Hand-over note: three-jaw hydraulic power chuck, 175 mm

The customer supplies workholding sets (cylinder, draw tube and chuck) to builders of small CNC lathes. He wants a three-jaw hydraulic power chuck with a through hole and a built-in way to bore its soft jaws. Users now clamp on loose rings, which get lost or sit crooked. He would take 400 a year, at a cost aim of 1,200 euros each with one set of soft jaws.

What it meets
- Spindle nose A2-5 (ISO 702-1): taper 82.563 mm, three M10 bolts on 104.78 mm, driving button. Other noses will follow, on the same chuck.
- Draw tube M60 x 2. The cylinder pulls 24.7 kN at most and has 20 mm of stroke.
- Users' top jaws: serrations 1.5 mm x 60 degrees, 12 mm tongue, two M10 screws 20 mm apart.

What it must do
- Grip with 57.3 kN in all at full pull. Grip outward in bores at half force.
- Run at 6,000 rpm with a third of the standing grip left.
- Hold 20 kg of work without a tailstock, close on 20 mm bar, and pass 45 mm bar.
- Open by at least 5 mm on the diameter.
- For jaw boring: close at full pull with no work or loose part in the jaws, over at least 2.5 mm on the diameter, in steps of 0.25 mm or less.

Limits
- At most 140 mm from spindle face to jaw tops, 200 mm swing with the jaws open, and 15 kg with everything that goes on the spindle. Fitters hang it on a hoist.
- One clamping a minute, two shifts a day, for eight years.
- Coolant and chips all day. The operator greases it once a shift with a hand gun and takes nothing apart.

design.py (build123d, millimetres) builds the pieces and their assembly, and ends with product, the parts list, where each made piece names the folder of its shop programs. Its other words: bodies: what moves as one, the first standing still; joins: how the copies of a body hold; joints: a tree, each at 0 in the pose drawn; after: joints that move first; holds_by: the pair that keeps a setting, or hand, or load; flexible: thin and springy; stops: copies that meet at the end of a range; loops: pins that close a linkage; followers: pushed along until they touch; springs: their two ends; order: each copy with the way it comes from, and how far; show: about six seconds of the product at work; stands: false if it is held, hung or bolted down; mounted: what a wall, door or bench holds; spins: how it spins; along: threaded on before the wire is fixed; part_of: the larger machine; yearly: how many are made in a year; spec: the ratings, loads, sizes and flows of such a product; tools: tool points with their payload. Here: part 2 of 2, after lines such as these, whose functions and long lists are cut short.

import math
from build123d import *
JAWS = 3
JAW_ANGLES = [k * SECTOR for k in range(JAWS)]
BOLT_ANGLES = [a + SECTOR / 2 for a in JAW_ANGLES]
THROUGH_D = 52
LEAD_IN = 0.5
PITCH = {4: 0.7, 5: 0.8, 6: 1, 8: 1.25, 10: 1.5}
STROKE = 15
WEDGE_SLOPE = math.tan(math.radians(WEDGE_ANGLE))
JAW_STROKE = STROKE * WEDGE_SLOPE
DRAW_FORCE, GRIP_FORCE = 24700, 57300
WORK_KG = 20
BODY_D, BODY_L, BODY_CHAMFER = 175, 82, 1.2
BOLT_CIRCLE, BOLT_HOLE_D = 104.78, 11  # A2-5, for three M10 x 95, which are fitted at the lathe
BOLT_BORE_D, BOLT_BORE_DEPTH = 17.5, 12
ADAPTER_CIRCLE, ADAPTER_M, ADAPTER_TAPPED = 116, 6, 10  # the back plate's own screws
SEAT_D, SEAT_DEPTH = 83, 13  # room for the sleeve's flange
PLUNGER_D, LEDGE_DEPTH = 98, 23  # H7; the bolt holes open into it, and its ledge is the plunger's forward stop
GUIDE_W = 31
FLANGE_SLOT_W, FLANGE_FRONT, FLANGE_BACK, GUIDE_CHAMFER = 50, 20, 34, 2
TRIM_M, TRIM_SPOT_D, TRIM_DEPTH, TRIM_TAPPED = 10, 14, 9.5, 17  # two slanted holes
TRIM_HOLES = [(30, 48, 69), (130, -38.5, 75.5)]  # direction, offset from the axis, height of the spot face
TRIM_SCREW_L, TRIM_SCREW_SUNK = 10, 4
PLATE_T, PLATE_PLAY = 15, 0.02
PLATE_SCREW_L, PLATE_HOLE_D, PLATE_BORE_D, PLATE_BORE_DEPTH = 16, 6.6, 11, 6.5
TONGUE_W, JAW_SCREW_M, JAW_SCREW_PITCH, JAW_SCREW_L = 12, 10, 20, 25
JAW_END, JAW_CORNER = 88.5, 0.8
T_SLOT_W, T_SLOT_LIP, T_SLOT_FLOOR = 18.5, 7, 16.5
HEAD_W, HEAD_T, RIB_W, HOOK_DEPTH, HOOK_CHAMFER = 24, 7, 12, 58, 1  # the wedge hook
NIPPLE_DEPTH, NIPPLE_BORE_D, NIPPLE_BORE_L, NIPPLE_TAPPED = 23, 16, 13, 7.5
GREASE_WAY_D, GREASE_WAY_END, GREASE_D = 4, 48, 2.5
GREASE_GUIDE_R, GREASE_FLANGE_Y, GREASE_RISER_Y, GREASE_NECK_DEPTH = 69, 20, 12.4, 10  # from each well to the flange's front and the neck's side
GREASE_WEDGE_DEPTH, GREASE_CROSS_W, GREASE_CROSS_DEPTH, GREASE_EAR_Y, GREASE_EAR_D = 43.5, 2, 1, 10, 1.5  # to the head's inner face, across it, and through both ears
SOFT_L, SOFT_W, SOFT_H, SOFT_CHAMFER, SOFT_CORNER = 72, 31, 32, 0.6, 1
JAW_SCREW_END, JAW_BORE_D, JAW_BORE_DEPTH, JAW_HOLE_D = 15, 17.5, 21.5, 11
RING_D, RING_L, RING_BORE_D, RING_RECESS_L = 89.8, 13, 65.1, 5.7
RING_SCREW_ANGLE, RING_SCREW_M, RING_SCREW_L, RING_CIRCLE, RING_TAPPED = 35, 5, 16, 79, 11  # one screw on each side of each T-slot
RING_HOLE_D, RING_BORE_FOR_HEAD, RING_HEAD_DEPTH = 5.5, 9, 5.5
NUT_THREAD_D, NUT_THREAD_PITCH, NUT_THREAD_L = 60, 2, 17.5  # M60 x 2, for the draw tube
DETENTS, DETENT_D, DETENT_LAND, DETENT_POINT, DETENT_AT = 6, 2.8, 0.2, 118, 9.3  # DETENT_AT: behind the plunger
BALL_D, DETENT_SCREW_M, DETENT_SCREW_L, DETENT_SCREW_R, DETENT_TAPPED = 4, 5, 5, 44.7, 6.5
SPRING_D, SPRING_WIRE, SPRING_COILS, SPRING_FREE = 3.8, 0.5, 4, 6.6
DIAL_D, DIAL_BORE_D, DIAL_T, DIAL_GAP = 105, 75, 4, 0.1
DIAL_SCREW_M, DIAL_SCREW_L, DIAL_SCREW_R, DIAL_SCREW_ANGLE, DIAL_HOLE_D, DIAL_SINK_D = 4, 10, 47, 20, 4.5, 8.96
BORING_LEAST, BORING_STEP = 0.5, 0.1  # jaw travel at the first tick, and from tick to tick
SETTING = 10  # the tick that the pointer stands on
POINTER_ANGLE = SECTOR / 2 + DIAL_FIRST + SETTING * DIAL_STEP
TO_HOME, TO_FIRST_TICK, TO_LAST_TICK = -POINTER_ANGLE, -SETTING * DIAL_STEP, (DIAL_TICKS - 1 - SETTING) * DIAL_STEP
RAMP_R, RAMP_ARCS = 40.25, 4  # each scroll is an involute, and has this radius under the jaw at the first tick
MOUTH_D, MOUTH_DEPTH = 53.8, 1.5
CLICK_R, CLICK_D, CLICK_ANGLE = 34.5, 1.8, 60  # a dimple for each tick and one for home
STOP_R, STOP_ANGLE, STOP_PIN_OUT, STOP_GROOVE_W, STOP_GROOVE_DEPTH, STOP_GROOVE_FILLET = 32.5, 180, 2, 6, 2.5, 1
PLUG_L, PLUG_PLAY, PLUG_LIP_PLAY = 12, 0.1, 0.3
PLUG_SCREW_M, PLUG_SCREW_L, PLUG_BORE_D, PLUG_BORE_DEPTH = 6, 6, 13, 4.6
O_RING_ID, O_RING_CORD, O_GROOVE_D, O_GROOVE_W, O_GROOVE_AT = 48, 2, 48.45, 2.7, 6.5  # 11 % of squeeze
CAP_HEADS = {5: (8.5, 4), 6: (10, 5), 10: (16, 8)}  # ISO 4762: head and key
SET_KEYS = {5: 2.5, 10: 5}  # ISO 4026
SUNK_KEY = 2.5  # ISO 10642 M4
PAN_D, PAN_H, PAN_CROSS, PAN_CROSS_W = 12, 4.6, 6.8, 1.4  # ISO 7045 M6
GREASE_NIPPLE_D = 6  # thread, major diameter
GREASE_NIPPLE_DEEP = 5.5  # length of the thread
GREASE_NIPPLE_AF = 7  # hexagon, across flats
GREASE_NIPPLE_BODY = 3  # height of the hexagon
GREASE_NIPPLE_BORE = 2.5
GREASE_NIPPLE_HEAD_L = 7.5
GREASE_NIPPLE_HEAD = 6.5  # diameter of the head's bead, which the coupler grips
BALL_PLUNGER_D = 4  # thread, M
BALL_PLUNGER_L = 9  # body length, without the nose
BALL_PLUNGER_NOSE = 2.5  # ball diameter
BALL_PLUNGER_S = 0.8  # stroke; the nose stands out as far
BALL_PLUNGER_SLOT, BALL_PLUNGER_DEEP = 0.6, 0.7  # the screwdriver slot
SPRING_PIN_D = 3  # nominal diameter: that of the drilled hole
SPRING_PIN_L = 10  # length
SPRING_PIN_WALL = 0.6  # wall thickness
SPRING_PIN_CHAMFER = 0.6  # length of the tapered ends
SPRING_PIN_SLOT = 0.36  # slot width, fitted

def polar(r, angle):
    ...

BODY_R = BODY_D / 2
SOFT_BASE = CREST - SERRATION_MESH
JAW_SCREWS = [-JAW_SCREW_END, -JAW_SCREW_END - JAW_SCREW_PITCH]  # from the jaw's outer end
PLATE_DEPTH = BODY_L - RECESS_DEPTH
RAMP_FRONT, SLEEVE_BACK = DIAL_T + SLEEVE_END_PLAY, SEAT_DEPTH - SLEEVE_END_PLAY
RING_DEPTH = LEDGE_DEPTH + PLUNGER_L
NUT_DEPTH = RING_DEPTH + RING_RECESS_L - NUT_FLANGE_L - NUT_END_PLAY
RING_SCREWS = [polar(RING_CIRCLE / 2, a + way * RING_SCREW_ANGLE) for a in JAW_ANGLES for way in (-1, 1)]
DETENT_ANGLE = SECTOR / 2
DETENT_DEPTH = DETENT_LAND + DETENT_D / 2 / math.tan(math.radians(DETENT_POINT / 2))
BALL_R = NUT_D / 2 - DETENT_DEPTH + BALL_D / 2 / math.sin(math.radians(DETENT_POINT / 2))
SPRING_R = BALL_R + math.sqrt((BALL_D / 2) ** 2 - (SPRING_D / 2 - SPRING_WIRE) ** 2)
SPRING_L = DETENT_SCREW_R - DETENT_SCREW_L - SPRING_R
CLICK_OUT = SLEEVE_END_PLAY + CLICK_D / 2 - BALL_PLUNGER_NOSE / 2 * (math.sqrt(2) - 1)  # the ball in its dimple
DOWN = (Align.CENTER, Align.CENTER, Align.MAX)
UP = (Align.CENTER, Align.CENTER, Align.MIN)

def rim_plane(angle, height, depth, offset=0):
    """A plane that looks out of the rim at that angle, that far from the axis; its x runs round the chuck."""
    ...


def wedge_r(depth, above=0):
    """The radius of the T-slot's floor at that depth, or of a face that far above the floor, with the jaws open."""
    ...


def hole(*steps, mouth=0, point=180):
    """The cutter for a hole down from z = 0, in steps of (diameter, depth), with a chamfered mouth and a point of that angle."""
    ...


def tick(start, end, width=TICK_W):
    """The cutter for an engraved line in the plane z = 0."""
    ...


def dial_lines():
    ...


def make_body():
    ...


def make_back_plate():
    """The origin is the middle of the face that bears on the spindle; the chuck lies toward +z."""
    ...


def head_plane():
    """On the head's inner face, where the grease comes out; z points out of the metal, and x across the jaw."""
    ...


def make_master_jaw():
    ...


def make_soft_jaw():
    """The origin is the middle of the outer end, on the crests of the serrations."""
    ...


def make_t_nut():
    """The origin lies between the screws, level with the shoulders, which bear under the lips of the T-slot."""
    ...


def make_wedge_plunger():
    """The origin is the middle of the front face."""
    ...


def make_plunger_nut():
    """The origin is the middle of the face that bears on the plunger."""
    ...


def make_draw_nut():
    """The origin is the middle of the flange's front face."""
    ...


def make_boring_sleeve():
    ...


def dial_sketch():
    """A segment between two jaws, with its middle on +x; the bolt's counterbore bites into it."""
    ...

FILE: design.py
def make_dial_segment():
    plan, lines = dial_sketch(), [tick(*line) for line in dial_lines()]
    with BuildPart() as dial:
        with BuildSketch():
            add(plan)
        extrude(amount=-DIAL_T)
        with Locations((BOLT_CIRCLE / 2, 0)):
            Cone(BOLT_BORE_D / 2, BOLT_BORE_D / 2 + LEAD_IN, LEAD_IN, align=DOWN, mode=Mode.SUBTRACT)
        with Locations(polar(DIAL_SCREW_R, -DIAL_SCREW_ANGLE), polar(DIAL_SCREW_R, DIAL_SCREW_ANGLE)):
            CounterSinkHole(DIAL_HOLE_D / 2, DIAL_SINK_D / 2, counter_sink_angle=90)
        add(lines, mode=Mode.SUBTRACT)
    return dial.part


def make_chip_plug():
    """A longer screw in the centre thread pulls it out for bar work."""
    screw_hole = hole((PLUG_BORE_D, PLUG_BORE_DEPTH), (PLUG_SCREW_M, PLUG_L))
    with BuildPart() as plug:
        Cylinder((THROUGH_D - PLUG_PLAY) / 2, PLUG_L, align=DOWN)
        chamfer(plug.edges().group_by(Axis.Z)[0], LEAD_IN)
        Cylinder((MOUTH_D - PLUG_LIP_PLAY) / 2, MOUTH_DEPTH, align=DOWN)
        with BuildSketch(Plane.XY.offset(-O_GROOVE_AT)):
            Circle(THROUGH_D / 2)
            Circle(O_GROOVE_D / 2, mode=Mode.SUBTRACT)
        extrude(amount=O_GROOVE_W / 2, both=True, mode=Mode.SUBTRACT)
        add(screw_hole, mode=Mode.SUBTRACT)
    return plug.part


def make_detent_spring():
    with BuildPart() as spring:
        Cylinder(SPRING_D / 2, SPRING_L, align=UP)
        Hole(SPRING_D / 2 - SPRING_WIRE)
    return spring.part


def make_cap_screw(m, length):
    head, key = CAP_HEADS[m]
    with BuildPart() as screw:
        Cylinder(head / 2, m, align=UP)
        Cylinder(m / 2, length, align=DOWN)
        chamfer(screw.edges().group_by(Axis.Z)[-1], m / 10)
        chamfer(screw.edges().group_by(Axis.Z)[0], LEAD_IN)
        with BuildSketch(Plane.XY.offset(m)):
            RegularPolygon(key / 2, 6, major_radius=False)
        extrude(amount=-0.55 * m, mode=Mode.SUBTRACT)
    return screw.part


def make_set_screw(m, length):
    with BuildPart() as screw:
        Cylinder(m / 2, length, align=DOWN)
        chamfer(screw.edges().group_by(Axis.Z)[0], LEAD_IN)
        with BuildSketch():
            RegularPolygon(SET_KEYS[m] / 2, 6, major_radius=False)
        extrude(amount=-0.4 * length, mode=Mode.SUBTRACT)
    return screw.part


def make_dial_screw():
    with BuildPart() as screw:
        Cone(DIAL_SCREW_M / 2, DIAL_SINK_D / 2, (DIAL_SINK_D - DIAL_SCREW_M) / 2, align=DOWN)
        Cylinder(DIAL_SCREW_M / 2, DIAL_SCREW_L, align=DOWN)
        chamfer(screw.edges().group_by(Axis.Z)[0], LEAD_IN)
        with BuildSketch():
            RegularPolygon(SUNK_KEY / 2, 6, major_radius=False)
        extrude(amount=-0.45 * DIAL_SCREW_M, mode=Mode.SUBTRACT)
    return screw.part


def make_centre_screw():
    with BuildPart() as screw:
        Cylinder(PAN_D / 2, PAN_H, align=UP)
        fillet(screw.edges().group_by(Axis.Z)[-1], PAN_H / 2)
        Cylinder(PLUG_SCREW_M / 2, PLUG_SCREW_L, align=DOWN)
        chamfer(screw.edges().group_by(Axis.Z)[0], LEAD_IN)
        with BuildSketch(Plane.XZ.rotated((0, 0, 45)), Plane.YZ.rotated((0, 0, 45))):
            Polygon((-PAN_CROSS / 2, PAN_H), (-PAN_CROSS_W / 2, PAN_H / 4), (PAN_CROSS_W / 2, PAN_H / 4), (PAN_CROSS / 2, PAN_H), align=None)
        extrude(amount=PAN_CROSS_W / 2, both=True, mode=Mode.SUBTRACT)
    return screw.part


def make_grease_nipple():
    bead = GREASE_NIPPLE_HEAD / 2
    with BuildPart() as nipple:
        Cylinder(GREASE_NIPPLE_D / 2, GREASE_NIPPLE_DEEP, align=DOWN)
        chamfer(nipple.edges().group_by(Axis.Z)[0], LEAD_IN)
        with BuildSketch():
            RegularPolygon(GREASE_NIPPLE_AF / 2, 6, major_radius=False, rotation=30)
        extrude(amount=GREASE_NIPPLE_BODY)
        with BuildSketch(Plane.XZ.shift_origin((0, 0, GREASE_NIPPLE_BODY))):  # half the head
            Polygon((0, 0), (3, 0), (2.45, 1.4), (2.45, 2.8), (bead, 3.8), (bead, 4.9), (1.6, GREASE_NIPPLE_HEAD_L), (0, GREASE_NIPPLE_HEAD_L), align=None)
        revolve(axis=Axis.Z)
        with Locations((0, 0, GREASE_NIPPLE_BODY + GREASE_NIPPLE_HEAD_L)):
            Cylinder(1, 1, mode=Mode.SUBTRACT)
            with Locations((0, 0, -0.9)):
                Sphere(0.9)  # the ball that closes it
        with Locations((0, 0, -GREASE_NIPPLE_DEEP)):
            Cylinder(GREASE_NIPPLE_BORE / 2, GREASE_NIPPLE_DEEP + GREASE_NIPPLE_BODY, align=UP, mode=Mode.SUBTRACT)
    return nipple.part


def make_ball_plunger_body():
    r = BALL_PLUNGER_NOSE / 2
    lip = 0.12 * r
    mouth = math.sqrt(r * r - max(0, r - BALL_PLUNGER_S - lip) ** 2) + 0.02
    with BuildPart() as body:
        with Locations((0, 0, -BALL_PLUNGER_L / 2)):
            Cylinder(BALL_PLUNGER_D / 2, BALL_PLUNGER_L)
        chamfer(body.edges().filter_by(GeomType.CIRCLE), 0.08 * BALL_PLUNGER_D)
        with Locations((0, 0, -lip / 2)):
            Cylinder(mouth, lip, mode=Mode.SUBTRACT)  # rolled in, keeps the ball
        with Locations((0, 0, -lip - 0.3 * BALL_PLUNGER_L)):
            Cylinder(r + 0.05, 0.6 * BALL_PLUNGER_L, mode=Mode.SUBTRACT)  # room for the spring
        with Locations((0, 0, -BALL_PLUNGER_L)):
            Box(2 * BALL_PLUNGER_D, BALL_PLUNGER_SLOT, BALL_PLUNGER_DEEP, align=UP, mode=Mode.SUBTRACT)
    return body.part


def make_ball_plunger_ball():
    with BuildPart() as ball:
        with Locations((0, 0, BALL_PLUNGER_S - BALL_PLUNGER_NOSE / 2)):
            Sphere(BALL_PLUNGER_NOSE / 2)
    return ball.part


def make_detent_ball():
    with BuildPart() as ball:
        Sphere(BALL_D / 2)
    return ball.part


def make_stop_pin():
    with BuildPart() as pin:
        with Locations((0, 0, -SPRING_PIN_L / 2)):
            Cylinder(SPRING_PIN_D / 2, SPRING_PIN_L)
            chamfer(pin.edges().filter_by(GeomType.CIRCLE), SPRING_PIN_CHAMFER, 0.5 * SPRING_PIN_WALL)
            Cylinder(SPRING_PIN_D / 2 - SPRING_PIN_WALL, SPRING_PIN_L, mode=Mode.SUBTRACT)
        with Locations((0, -SPRING_PIN_D / 2, -SPRING_PIN_L / 2)):
            Box(SPRING_PIN_SLOT, SPRING_PIN_D, SPRING_PIN_L, mode=Mode.SUBTRACT)
    return pin.part


def make_o_ring():
    with BuildPart() as ring:
        Torus((O_GROOVE_D + O_RING_CORD) / 2, O_RING_CORD / 2)
    return ring.part


CHUCK = Plane(origin=(0, 0, BODY_R), x_dir=(0, 0, 1), z_dir=(0, -1, 0)).location
JAW_PLACES = [CHUCK * Rot(0, 0, a) for a in JAW_ANGLES]
DIAL_PLACES = [CHUCK * Rot(0, 0, a) for a in BOLT_ANGLES]
DETENT_PLACE = CHUCK * rim_plane(DETENT_ANGLE, 0, RING_DEPTH + DETENT_AT).location
PLATE_PLACE = CHUCK * Pos(0, 0, -PLATE_DEPTH - PLATE_T)
CLICK_PLACE = CHUCK * Pos(*polar(CLICK_R, CLICK_ANGLE), -SEAT_DEPTH)
TRIM_PLACES = [CHUCK * rim_plane(angle, height - TRIM_SCREW_SUNK, TRIM_DEPTH, offset).location for angle, offset, height in TRIM_HOLES]

if __name__ == "__main__":
    master_jaw, soft_jaw, t_nut, dial_segment = make_master_jaw(), make_soft_jaw(), make_t_nut(), make_dial_segment()
    jaw_screw, ring_screw = make_cap_screw(JAW_SCREW_M, JAW_SCREW_L), make_cap_screw(RING_SCREW_M, RING_SCREW_L)
    dial_screw, nipple, trim_screw = make_dial_screw(), make_grease_nipple(), make_set_screw(TRIM_M, TRIM_SCREW_L)
    plate_screw = make_cap_screw(ADAPTER_M, PLATE_SCREW_L)
    assembly = Compound(children=[
        CHUCK * make_body(),  # Body-1
        *[place * master_jaw for place in JAW_PLACES],  # Master jaw
        *[place * rim_plane(0, JAW_END - NIPPLE_BORE_L, NIPPLE_DEPTH).location * nipple for place in JAW_PLACES],  # Grease nipple
        *[place * Pos(JAW_END + sum(JAW_SCREWS) / 2, 0, -T_SLOT_LIP) * t_nut for place in JAW_PLACES],  # T-nut
        *[place * Pos(JAW_END, 0, SOFT_BASE) * soft_jaw for place in JAW_PLACES],  # Soft jaw
        *[place * Pos(JAW_END + x, 0, SOFT_BASE + SOFT_H - JAW_BORE_DEPTH) * jaw_screw for place in JAW_PLACES for x in JAW_SCREWS],  # Jaw screw
        CHUCK * Pos(0, 0, -LEDGE_DEPTH) * make_wedge_plunger(),  # Wedge plunger-1
        CHUCK * Pos(0, 0, -RING_DEPTH) * make_plunger_nut(),  # Plunger nut-1
        CHUCK * Pos(0, 0, -NUT_DEPTH) * make_draw_nut(),  # Draw nut-1
        *[CHUCK * Pos(x, y, RING_HEAD_DEPTH - RING_DEPTH - RING_L) * Rot(180, 0, 0) * ring_screw for x, y in RING_SCREWS],  # Plunger nut screw
        DETENT_PLACE * Pos(0, 0, BALL_R) * make_detent_ball(),  # Detent ball-1
        DETENT_PLACE * Pos(0, 0, SPRING_R) * make_detent_spring(),  # Detent spring-1
        DETENT_PLACE * Pos(0, 0, DETENT_SCREW_R) * make_set_screw(DETENT_SCREW_M, DETENT_SCREW_L),  # Detent screw-1
        PLATE_PLACE * make_back_plate(),  # Back plate-1
        *[PLATE_PLACE * Pos(*polar(ADAPTER_CIRCLE / 2, a), PLATE_BORE_DEPTH) * Rot(180, 0, 0) * plate_screw for a in JAW_ANGLES],  # Back plate screw
        CHUCK * Rot(0, 0, POINTER_ANGLE) * make_boring_sleeve(),  # Boring sleeve-1
        CHUCK * Pos(*polar(STOP_R, STOP_ANGLE), STOP_PIN_OUT - SEAT_DEPTH) * make_stop_pin(),  # Stop pin-1
        CLICK_PLACE * make_ball_plunger_body(),  # Ball plunger body-1
        CLICK_PLACE * Pos(0, 0, CLICK_OUT - BALL_PLUNGER_S) * make_ball_plunger_ball(),  # Ball plunger ball-1
        *[place * dial_segment for place in DIAL_PLACES],  # Dial segment
        *[place * Pos(*polar(DIAL_SCREW_R, way * DIAL_SCREW_ANGLE), 0) * dial_screw for place in DIAL_PLACES for way in (-1, 1)],  # Dial screw
        CHUCK * make_chip_plug(),  # Chip plug-1
        CHUCK * Pos(0, 0, -O_GROOVE_AT) * make_o_ring(),  # O-ring-1
        CHUCK * Pos(0, 0, -PLUG_BORE_DEPTH) * make_centre_screw(),  # Centre screw-1
        *[place * trim_screw for place in TRIM_PLACES],  # Balancing screw
    ])


def point(place, x=0, y=0, z=0):
    return [round(v, 4) for v in (place * Pos(x, y, z)).position]


def way(place, x=0, y=0, z=0):
    return [round(v, 6) for v in ((place * Pos(x, y, z)).position - place.position).normalized()]


def copies(name, *numbers):
    return [f"{name}-{n}" for n in numbers]


FRONT, REAR = way(CHUCK, z=1), way(CHUCK, z=-1)
JAW_NUMBERS = range(1, JAWS + 1)
ENTRY_SHIFT = 53  # a master jaw comes in from the rear this far inside its place, and then slides out
BALL_PLUNGER = "ball plunger M4 x 9, slot, steel, heavy spring, 12 to 22 N"
AT_HOME = {"sleeve": TO_HOME}
ON_SCROLLS = (BORING_LEAST + SETTING * BORING_STEP) / WEDGE_SLOPE
GREASE_OUTLETS = [  # on a flange's front, a side of the neck, and an ear's pulling face
    ((GREASE_GUIDE_R, GREASE_FLANGE_Y, -FLANGE_FRONT - 1), GREASE_D),
    ((GREASE_GUIDE_R, 1 - GUIDE_W / 2, -GREASE_NECK_DEPTH), GREASE_D),
    (head_plane().from_local_coords((GREASE_EAR_Y, 0, 1 - HEAD_T)), GREASE_CROSS_DEPTH),
]

product = {
    "name": "Three-jaw hydraulic power chuck, 175 mm, with jaw-boring sleeve",
    "yearly": 400,
    "part_of": "CNC lathe",
    "stands": False,
    "mounted": ["Body-1"],
    "pieces": {
        "Body": {"folder": "body", "material": "case-hardening steel 16MnCr5", "finish": "steel"},
        "Master jaw": {"folder": "master_jaw", "material": "case-hardening steel 16MnCr5", "finish": "steel"},
        "Soft jaw": {"folder": "soft_jaw", "material": "steel C45", "finish": "steel"},
        "T-nut": {"folder": "t_nut", "material": "alloy steel 42CrMo4", "finish": "blackened steel"},
        "Wedge plunger": {"folder": "wedge_plunger", "material": "case-hardening steel 16MnCr5", "finish": "steel"},
        "Plunger nut": {"folder": "plunger_nut", "material": "alloy steel 42CrMo4", "finish": "blackened steel"},
        "Draw nut": {"folder": "draw_nut", "material": "alloy steel 42CrMo4", "finish": "blackened steel"},
        "Back plate": {"folder": "back_plate", "material": "case-hardening steel 16MnCr5", "finish": "steel"},
        # The ground sleeve goes to a coater for 2 microns of titanium nitride, laid on under 200 C so that the case stays hard
        "Boring sleeve": {"folder": "boring_sleeve", "material": "case-hardening steel 16MnCr5", "finish": "#c8963c titanium nitride"},
        "Dial segment": {"folder": "dial_segment", "material": "steel C45", "finish": "steel"},
        "Chip plug": {"folder": "chip_plug", "material": "steel C45", "finish": "blackened steel"},
        "Detent spring": {"folder": "detent_spring", "material": "spring steel", "finish": "steel"},
        "Jaw screw": {"bought": f"ISO4762 M{JAW_SCREW_M}x{JAW_SCREW_L}", "finish": "blackened steel"},
        "Plunger nut screw": {"bought": f"ISO4762 M{RING_SCREW_M}x{RING_SCREW_L}", "finish": "blackened steel"},
        "Back plate screw": {"bought": f"ISO4762 M{ADAPTER_M}x{PLATE_SCREW_L}", "finish": "blackened steel"},
        "Dial screw": {"bought": f"ISO10642 M{DIAL_SCREW_M}x{DIAL_SCREW_L}", "finish": "blackened steel"},
        "Centre screw": {"bought": f"ISO7045 M{PLUG_SCREW_M}x{PLUG_SCREW_L}", "finish": "blackened steel"},
        "Detent screw": {"bought": f"ISO4026 M{DETENT_SCREW_M}x{DETENT_SCREW_L}", "finish": "blackened steel"},
        "Balancing screw": {"bought": f"ISO4026 M{TRIM_M}x{TRIM_SCREW_L}", "finish": "blackened steel"},
        "Detent ball": {"bought": f"BALL {BALL_D}"},
        "Stop pin": {"bought": "slotted spring pin ISO 8752 3 x 10, heavy duty, 6.32 kN", "material": "spring steel", "finish": "oiled spring steel", "grams": 0.326, "flexible": True},
        "O-ring": {"bought": f"ORING {O_RING_ID}x{O_RING_CORD}", "material": "rubber NBR"},
        "Grease nipple": {"bought": "grease nipple M6, DIN 71412 A, straight", "material": "zinc steel", "finish": "zinc steel", "grams": 3.1,
                          "threads": [{"male": True, "d": GREASE_NIPPLE_D, "pitch": PITCH[GREASE_NIPPLE_D], "from": [0, 0, -GREASE_NIPPLE_DEEP], "to": [0, 0, 0]}]},
        "Ball plunger body": {"bought": BALL_PLUNGER, "material": "mild steel", "finish": "blackened steel", "grams": 0.67,
                              "threads": [{"male": True, "d": BALL_PLUNGER_D, "pitch": PITCH[BALL_PLUNGER_D], "from": [0, 0, -BALL_PLUNGER_L], "to": [0, 0, 0]}]},
        "Ball plunger ball": {"bought": BALL_PLUNGER, "material": "hardened steel", "finish": "hardened steel", "grams": 0.064},
    },
    "bodies": {
        "body": ["Body-1"],
        "plunger": ["Wedge plunger-1", "Plunger nut-1", "Detent screw-1", "Detent spring-1", *copies("Plunger nut screw", *range(1, len(RING_SCREWS) + 1))],
        "draw nut": ["Draw nut-1"],
        "nut ball": ["Detent ball-1"],
        "sleeve": ["Boring sleeve-1", "Chip plug-1", "O-ring-1", "Centre screw-1"],
        "sleeve ball": ["Ball plunger ball-1"],
        **{f"jaw {n}": [f"Master jaw-{n}", f"Grease nipple-{n}", f"T-nut-{n}", f"Soft jaw-{n}", *copies("Jaw screw", 2 * n - 1, 2 * n)] for n in JAW_NUMBERS},
    },
    "joins": [["Stop pin-1", "Body-1", "press"], ["O-ring-1", "Boring sleeve-1", "press"], ["O-ring-1", "Chip plug-1", "press"]],
    "joints": [
        {"name": "plunger", "type": "slide", "on": "body", "moves": "plunger", "at": point(CHUCK, z=-LEDGE_DEPTH), "axis": REAR, "range": [0, STROKE], "after": AT_HOME, "holds_by": "load"},
        *[{"name": f"jaw {n}", "type": "slide", "on": "body", "moves": f"jaw {n}", "at": point(place, GREASE_GUIDE_R, 0, -FLANGE_FRONT), "axis": way(place, -1), "range": [0, JAW_STROKE]}
          for n, place in zip(JAW_NUMBERS, JAW_PLACES)],
        {"name": "sleeve", "type": "hinge", "on": "body", "moves": "sleeve", "at": point(CHUCK), "axis": FRONT, "range": [TO_HOME, TO_LAST_TICK], "holds_by": ["Ball plunger ball-1", "Boring sleeve-1"]},
        {"name": "sleeve detent", "type": "slide", "on": "body", "moves": "sleeve ball", "at": point(CLICK_PLACE), "axis": REAR, "range": [CLICK_OUT - BALL_PLUNGER_S, CLICK_OUT]},
        {"name": "draw nut", "type": "hinge", "on": "plunger", "moves": "draw nut", "at": point(CHUCK, z=-NUT_DEPTH), "axis": FRONT, "holds_by": ["Detent ball-1", "Draw nut-1"]},
        {"name": "nut detent", "type": "slide", "on": "plunger", "moves": "nut ball", "at": point(DETENT_PLACE, z=BALL_R), "axis": way(DETENT_PLACE, z=1), "range": [0, DETENT_DEPTH]},
    ],
    "loops": [{"between": ["plunger", f"jaw {n}"], "type": "slot", "at": point(place, wedge_r(FLANGE_BACK + STROKE, HEAD_T / 2), 0, -FLANGE_BACK - STROKE),
               "axis": way(place, y=1), "along": way(place, WEDGE_SLOPE, 0, -1)} for n, place in zip(JAW_NUMBERS, JAW_PLACES)],
    "followers": [
        {"joint": "sleeve detent", "between": ["Ball plunger ball-1", "Boring sleeve-1"], "toward": -1},
        {"joint": "nut detent", "between": ["Detent ball-1", "Draw nut-1"], "toward": -1},
    ],
    "springs": [{"copy": "Detent spring-1", "from": ["nut ball", point(DETENT_PLACE, z=SPRING_R)], "to": ["plunger", point(DETENT_PLACE, z=SPRING_R + SPRING_L)]}],
    "stops": [
        {"joint": "plunger", "at": 0, "between": ["Wedge plunger-1", "Body-1"]},
        {"joint": "plunger", "at": STROKE, "between": ["Plunger nut-1", "Back plate-1"]},
        {"joint": "sleeve", "at": TO_LAST_TICK, "between": ["Boring sleeve-1", "Stop pin-1"]},
        {"joint": "sleeve", "at": TO_HOME, "between": ["Boring sleeve-1", "Stop pin-1"]},
    ],
    "order": [
        {"put": ["Body-1"]},
        {"put": ["Stop pin-1"], "from": FRONT, "travel": 30},
        {"put": ["Ball plunger body-1", "Ball plunger ball-1"], "from": REAR, "travel": 80},
        *[step for n, place in zip(JAW_NUMBERS, JAW_PLACES) for step in (
            {"put": [f"Master jaw-{n}"], "path": [[-ENTRY_SHIFT * v for v in way(place, 1)], [100 * v for v in REAR]]},
            {"put": [f"Grease nipple-{n}"], "from": way(place, 1), "travel": 30})],
        {"group": "plunger", "steps": [
            {"put": ["Wedge plunger-1"]},
            {"put": ["Draw nut-1"], "from": REAR, "travel": 20},
            {"put": ["Plunger nut-1"], "from": REAR, "travel": 40},
            {"put": copies("Plunger nut screw", *range(1, len(RING_SCREWS) + 1)), "from": REAR, "travel": 40},
            *[{"put": [copy], "from": way(DETENT_PLACE, z=1), "travel": 20} for copy in ("Detent ball-1", "Detent spring-1", "Detent screw-1")],
        ]},
        {"put": ["@plunger"], "from": REAR, "travel": 70},
        {"put": ["Back plate-1"], "from": REAR, "travel": 20},
        {"put": copies("Back plate screw", *JAW_NUMBERS), "from": REAR, "travel": 30},
        {"put": ["Boring sleeve-1"], "from": FRONT, "travel": 50},
        {"put": copies("Dial segment", *JAW_NUMBERS), "from": FRONT, "travel": 10},
        {"put": copies("Dial screw", *range(1, 2 * JAWS + 1)), "from": FRONT, "travel": 20},
        {"group": "plug", "steps": [
            {"put": ["Chip plug-1"]},
            {"put": ["O-ring-1"], "from": REAR, "travel": 15},
            {"put": ["Centre screw-1"], "from": FRONT, "travel": 20},
        ]},
        {"put": ["@plug"], "from": FRONT, "travel": 20},
        *[{"put": [f"T-nut-{n}"], "from": way(place, 1), "travel": 50} for n, place in zip(JAW_NUMBERS, JAW_PLACES)],
        {"put": copies("Soft jaw", *JAW_NUMBERS), "from": FRONT, "travel": 20},
        {"put": copies("Jaw screw", *range(1, 2 * JAWS + 1)), "from": FRONT, "travel": 50},
        *[{"put": [f"Balancing screw-{n}"], "from": way(place, z=1), "travel": 30} for n, place in enumerate(TRIM_PLACES, 1)],
    ],
    "spins": {"axis": FRONT, "at": point(CHUCK)},
    "show": [
        {"move": {"plunger": ON_SCROLLS}, "seconds": 0.6},
        {"move": {"spin": 720}, "seconds": 2},
        {"move": {"plunger": 0}, "seconds": 0.6},
        {"move": {"sleeve": TO_HOME}, "seconds": 0.8},
        {"move": {"plunger": STROKE}, "seconds": 0.8},
        {"move": {"plunger": 0}, "seconds": 0.8},
        {"move": {"sleeve": 0, "draw nut": 360 / DETENTS}, "seconds": 0.8},
    ],
    "tools": [{"on": "Soft jaw-1", "at": point(CHUCK, z=SOFT_H), "payload_kg": WORK_KG}],
    "spec": {
        "grams": 12200,
        "size": [BODY_D, PLATE_DEPTH + PLATE_T + SOFT_H, None],
        "mates": [["Body-1", f"PCD {BOLT_CIRCLE}"], ["Draw nut-1", f"M{NUT_THREAD_D}x{NUT_THREAD_PITCH}"]],
        # One jaw, with its third of the draw force and of the grip
        "work": [{"drive": "plunger", "by": "fluid", "out": "jaw 1", "travel": JAW_STROKE, "newtons": GRIP_FORCE / JAWS, "rated": DRAW_FORCE / JAWS}],
        "flows": [{"of": "grease", "in": point(place, JAW_END - NIPPLE_BORE_L - NIPPLE_TAPPED, 0, -NIPPLE_DEPTH), "out": point(place, *outlet), "bore": bore}
                  for place in JAW_PLACES for outlet, bore in GREASE_OUTLETS],
        # The three jaws press on the sleeve together and balance each other in its flange; its journal, which has play, carries only their difference
        "loads": [{"on": f"Soft jaw-{n}", "newtons": GRIP_FORCE / JAWS, "way": way(place, 1), "at": point(place, JAW_END - SOFT_L, 0, SOFT_BASE + SOFT_H / 2)}
                  for n, place in zip(JAW_NUMBERS, JAW_PLACES)]
                 + [{"on": "Boring sleeve-1", "newtons": GRIP_FORCE / JAWS, "way": way(place, -1), "at": point(place, RAMP_R, 0, -(RAMP_FRONT + SLEEVE_BACK) / 2)} for place in JAW_PLACES]
                 + [{"on": "Draw nut-1", "newtons": DRAW_FORCE, "way": REAR}],
    },
}
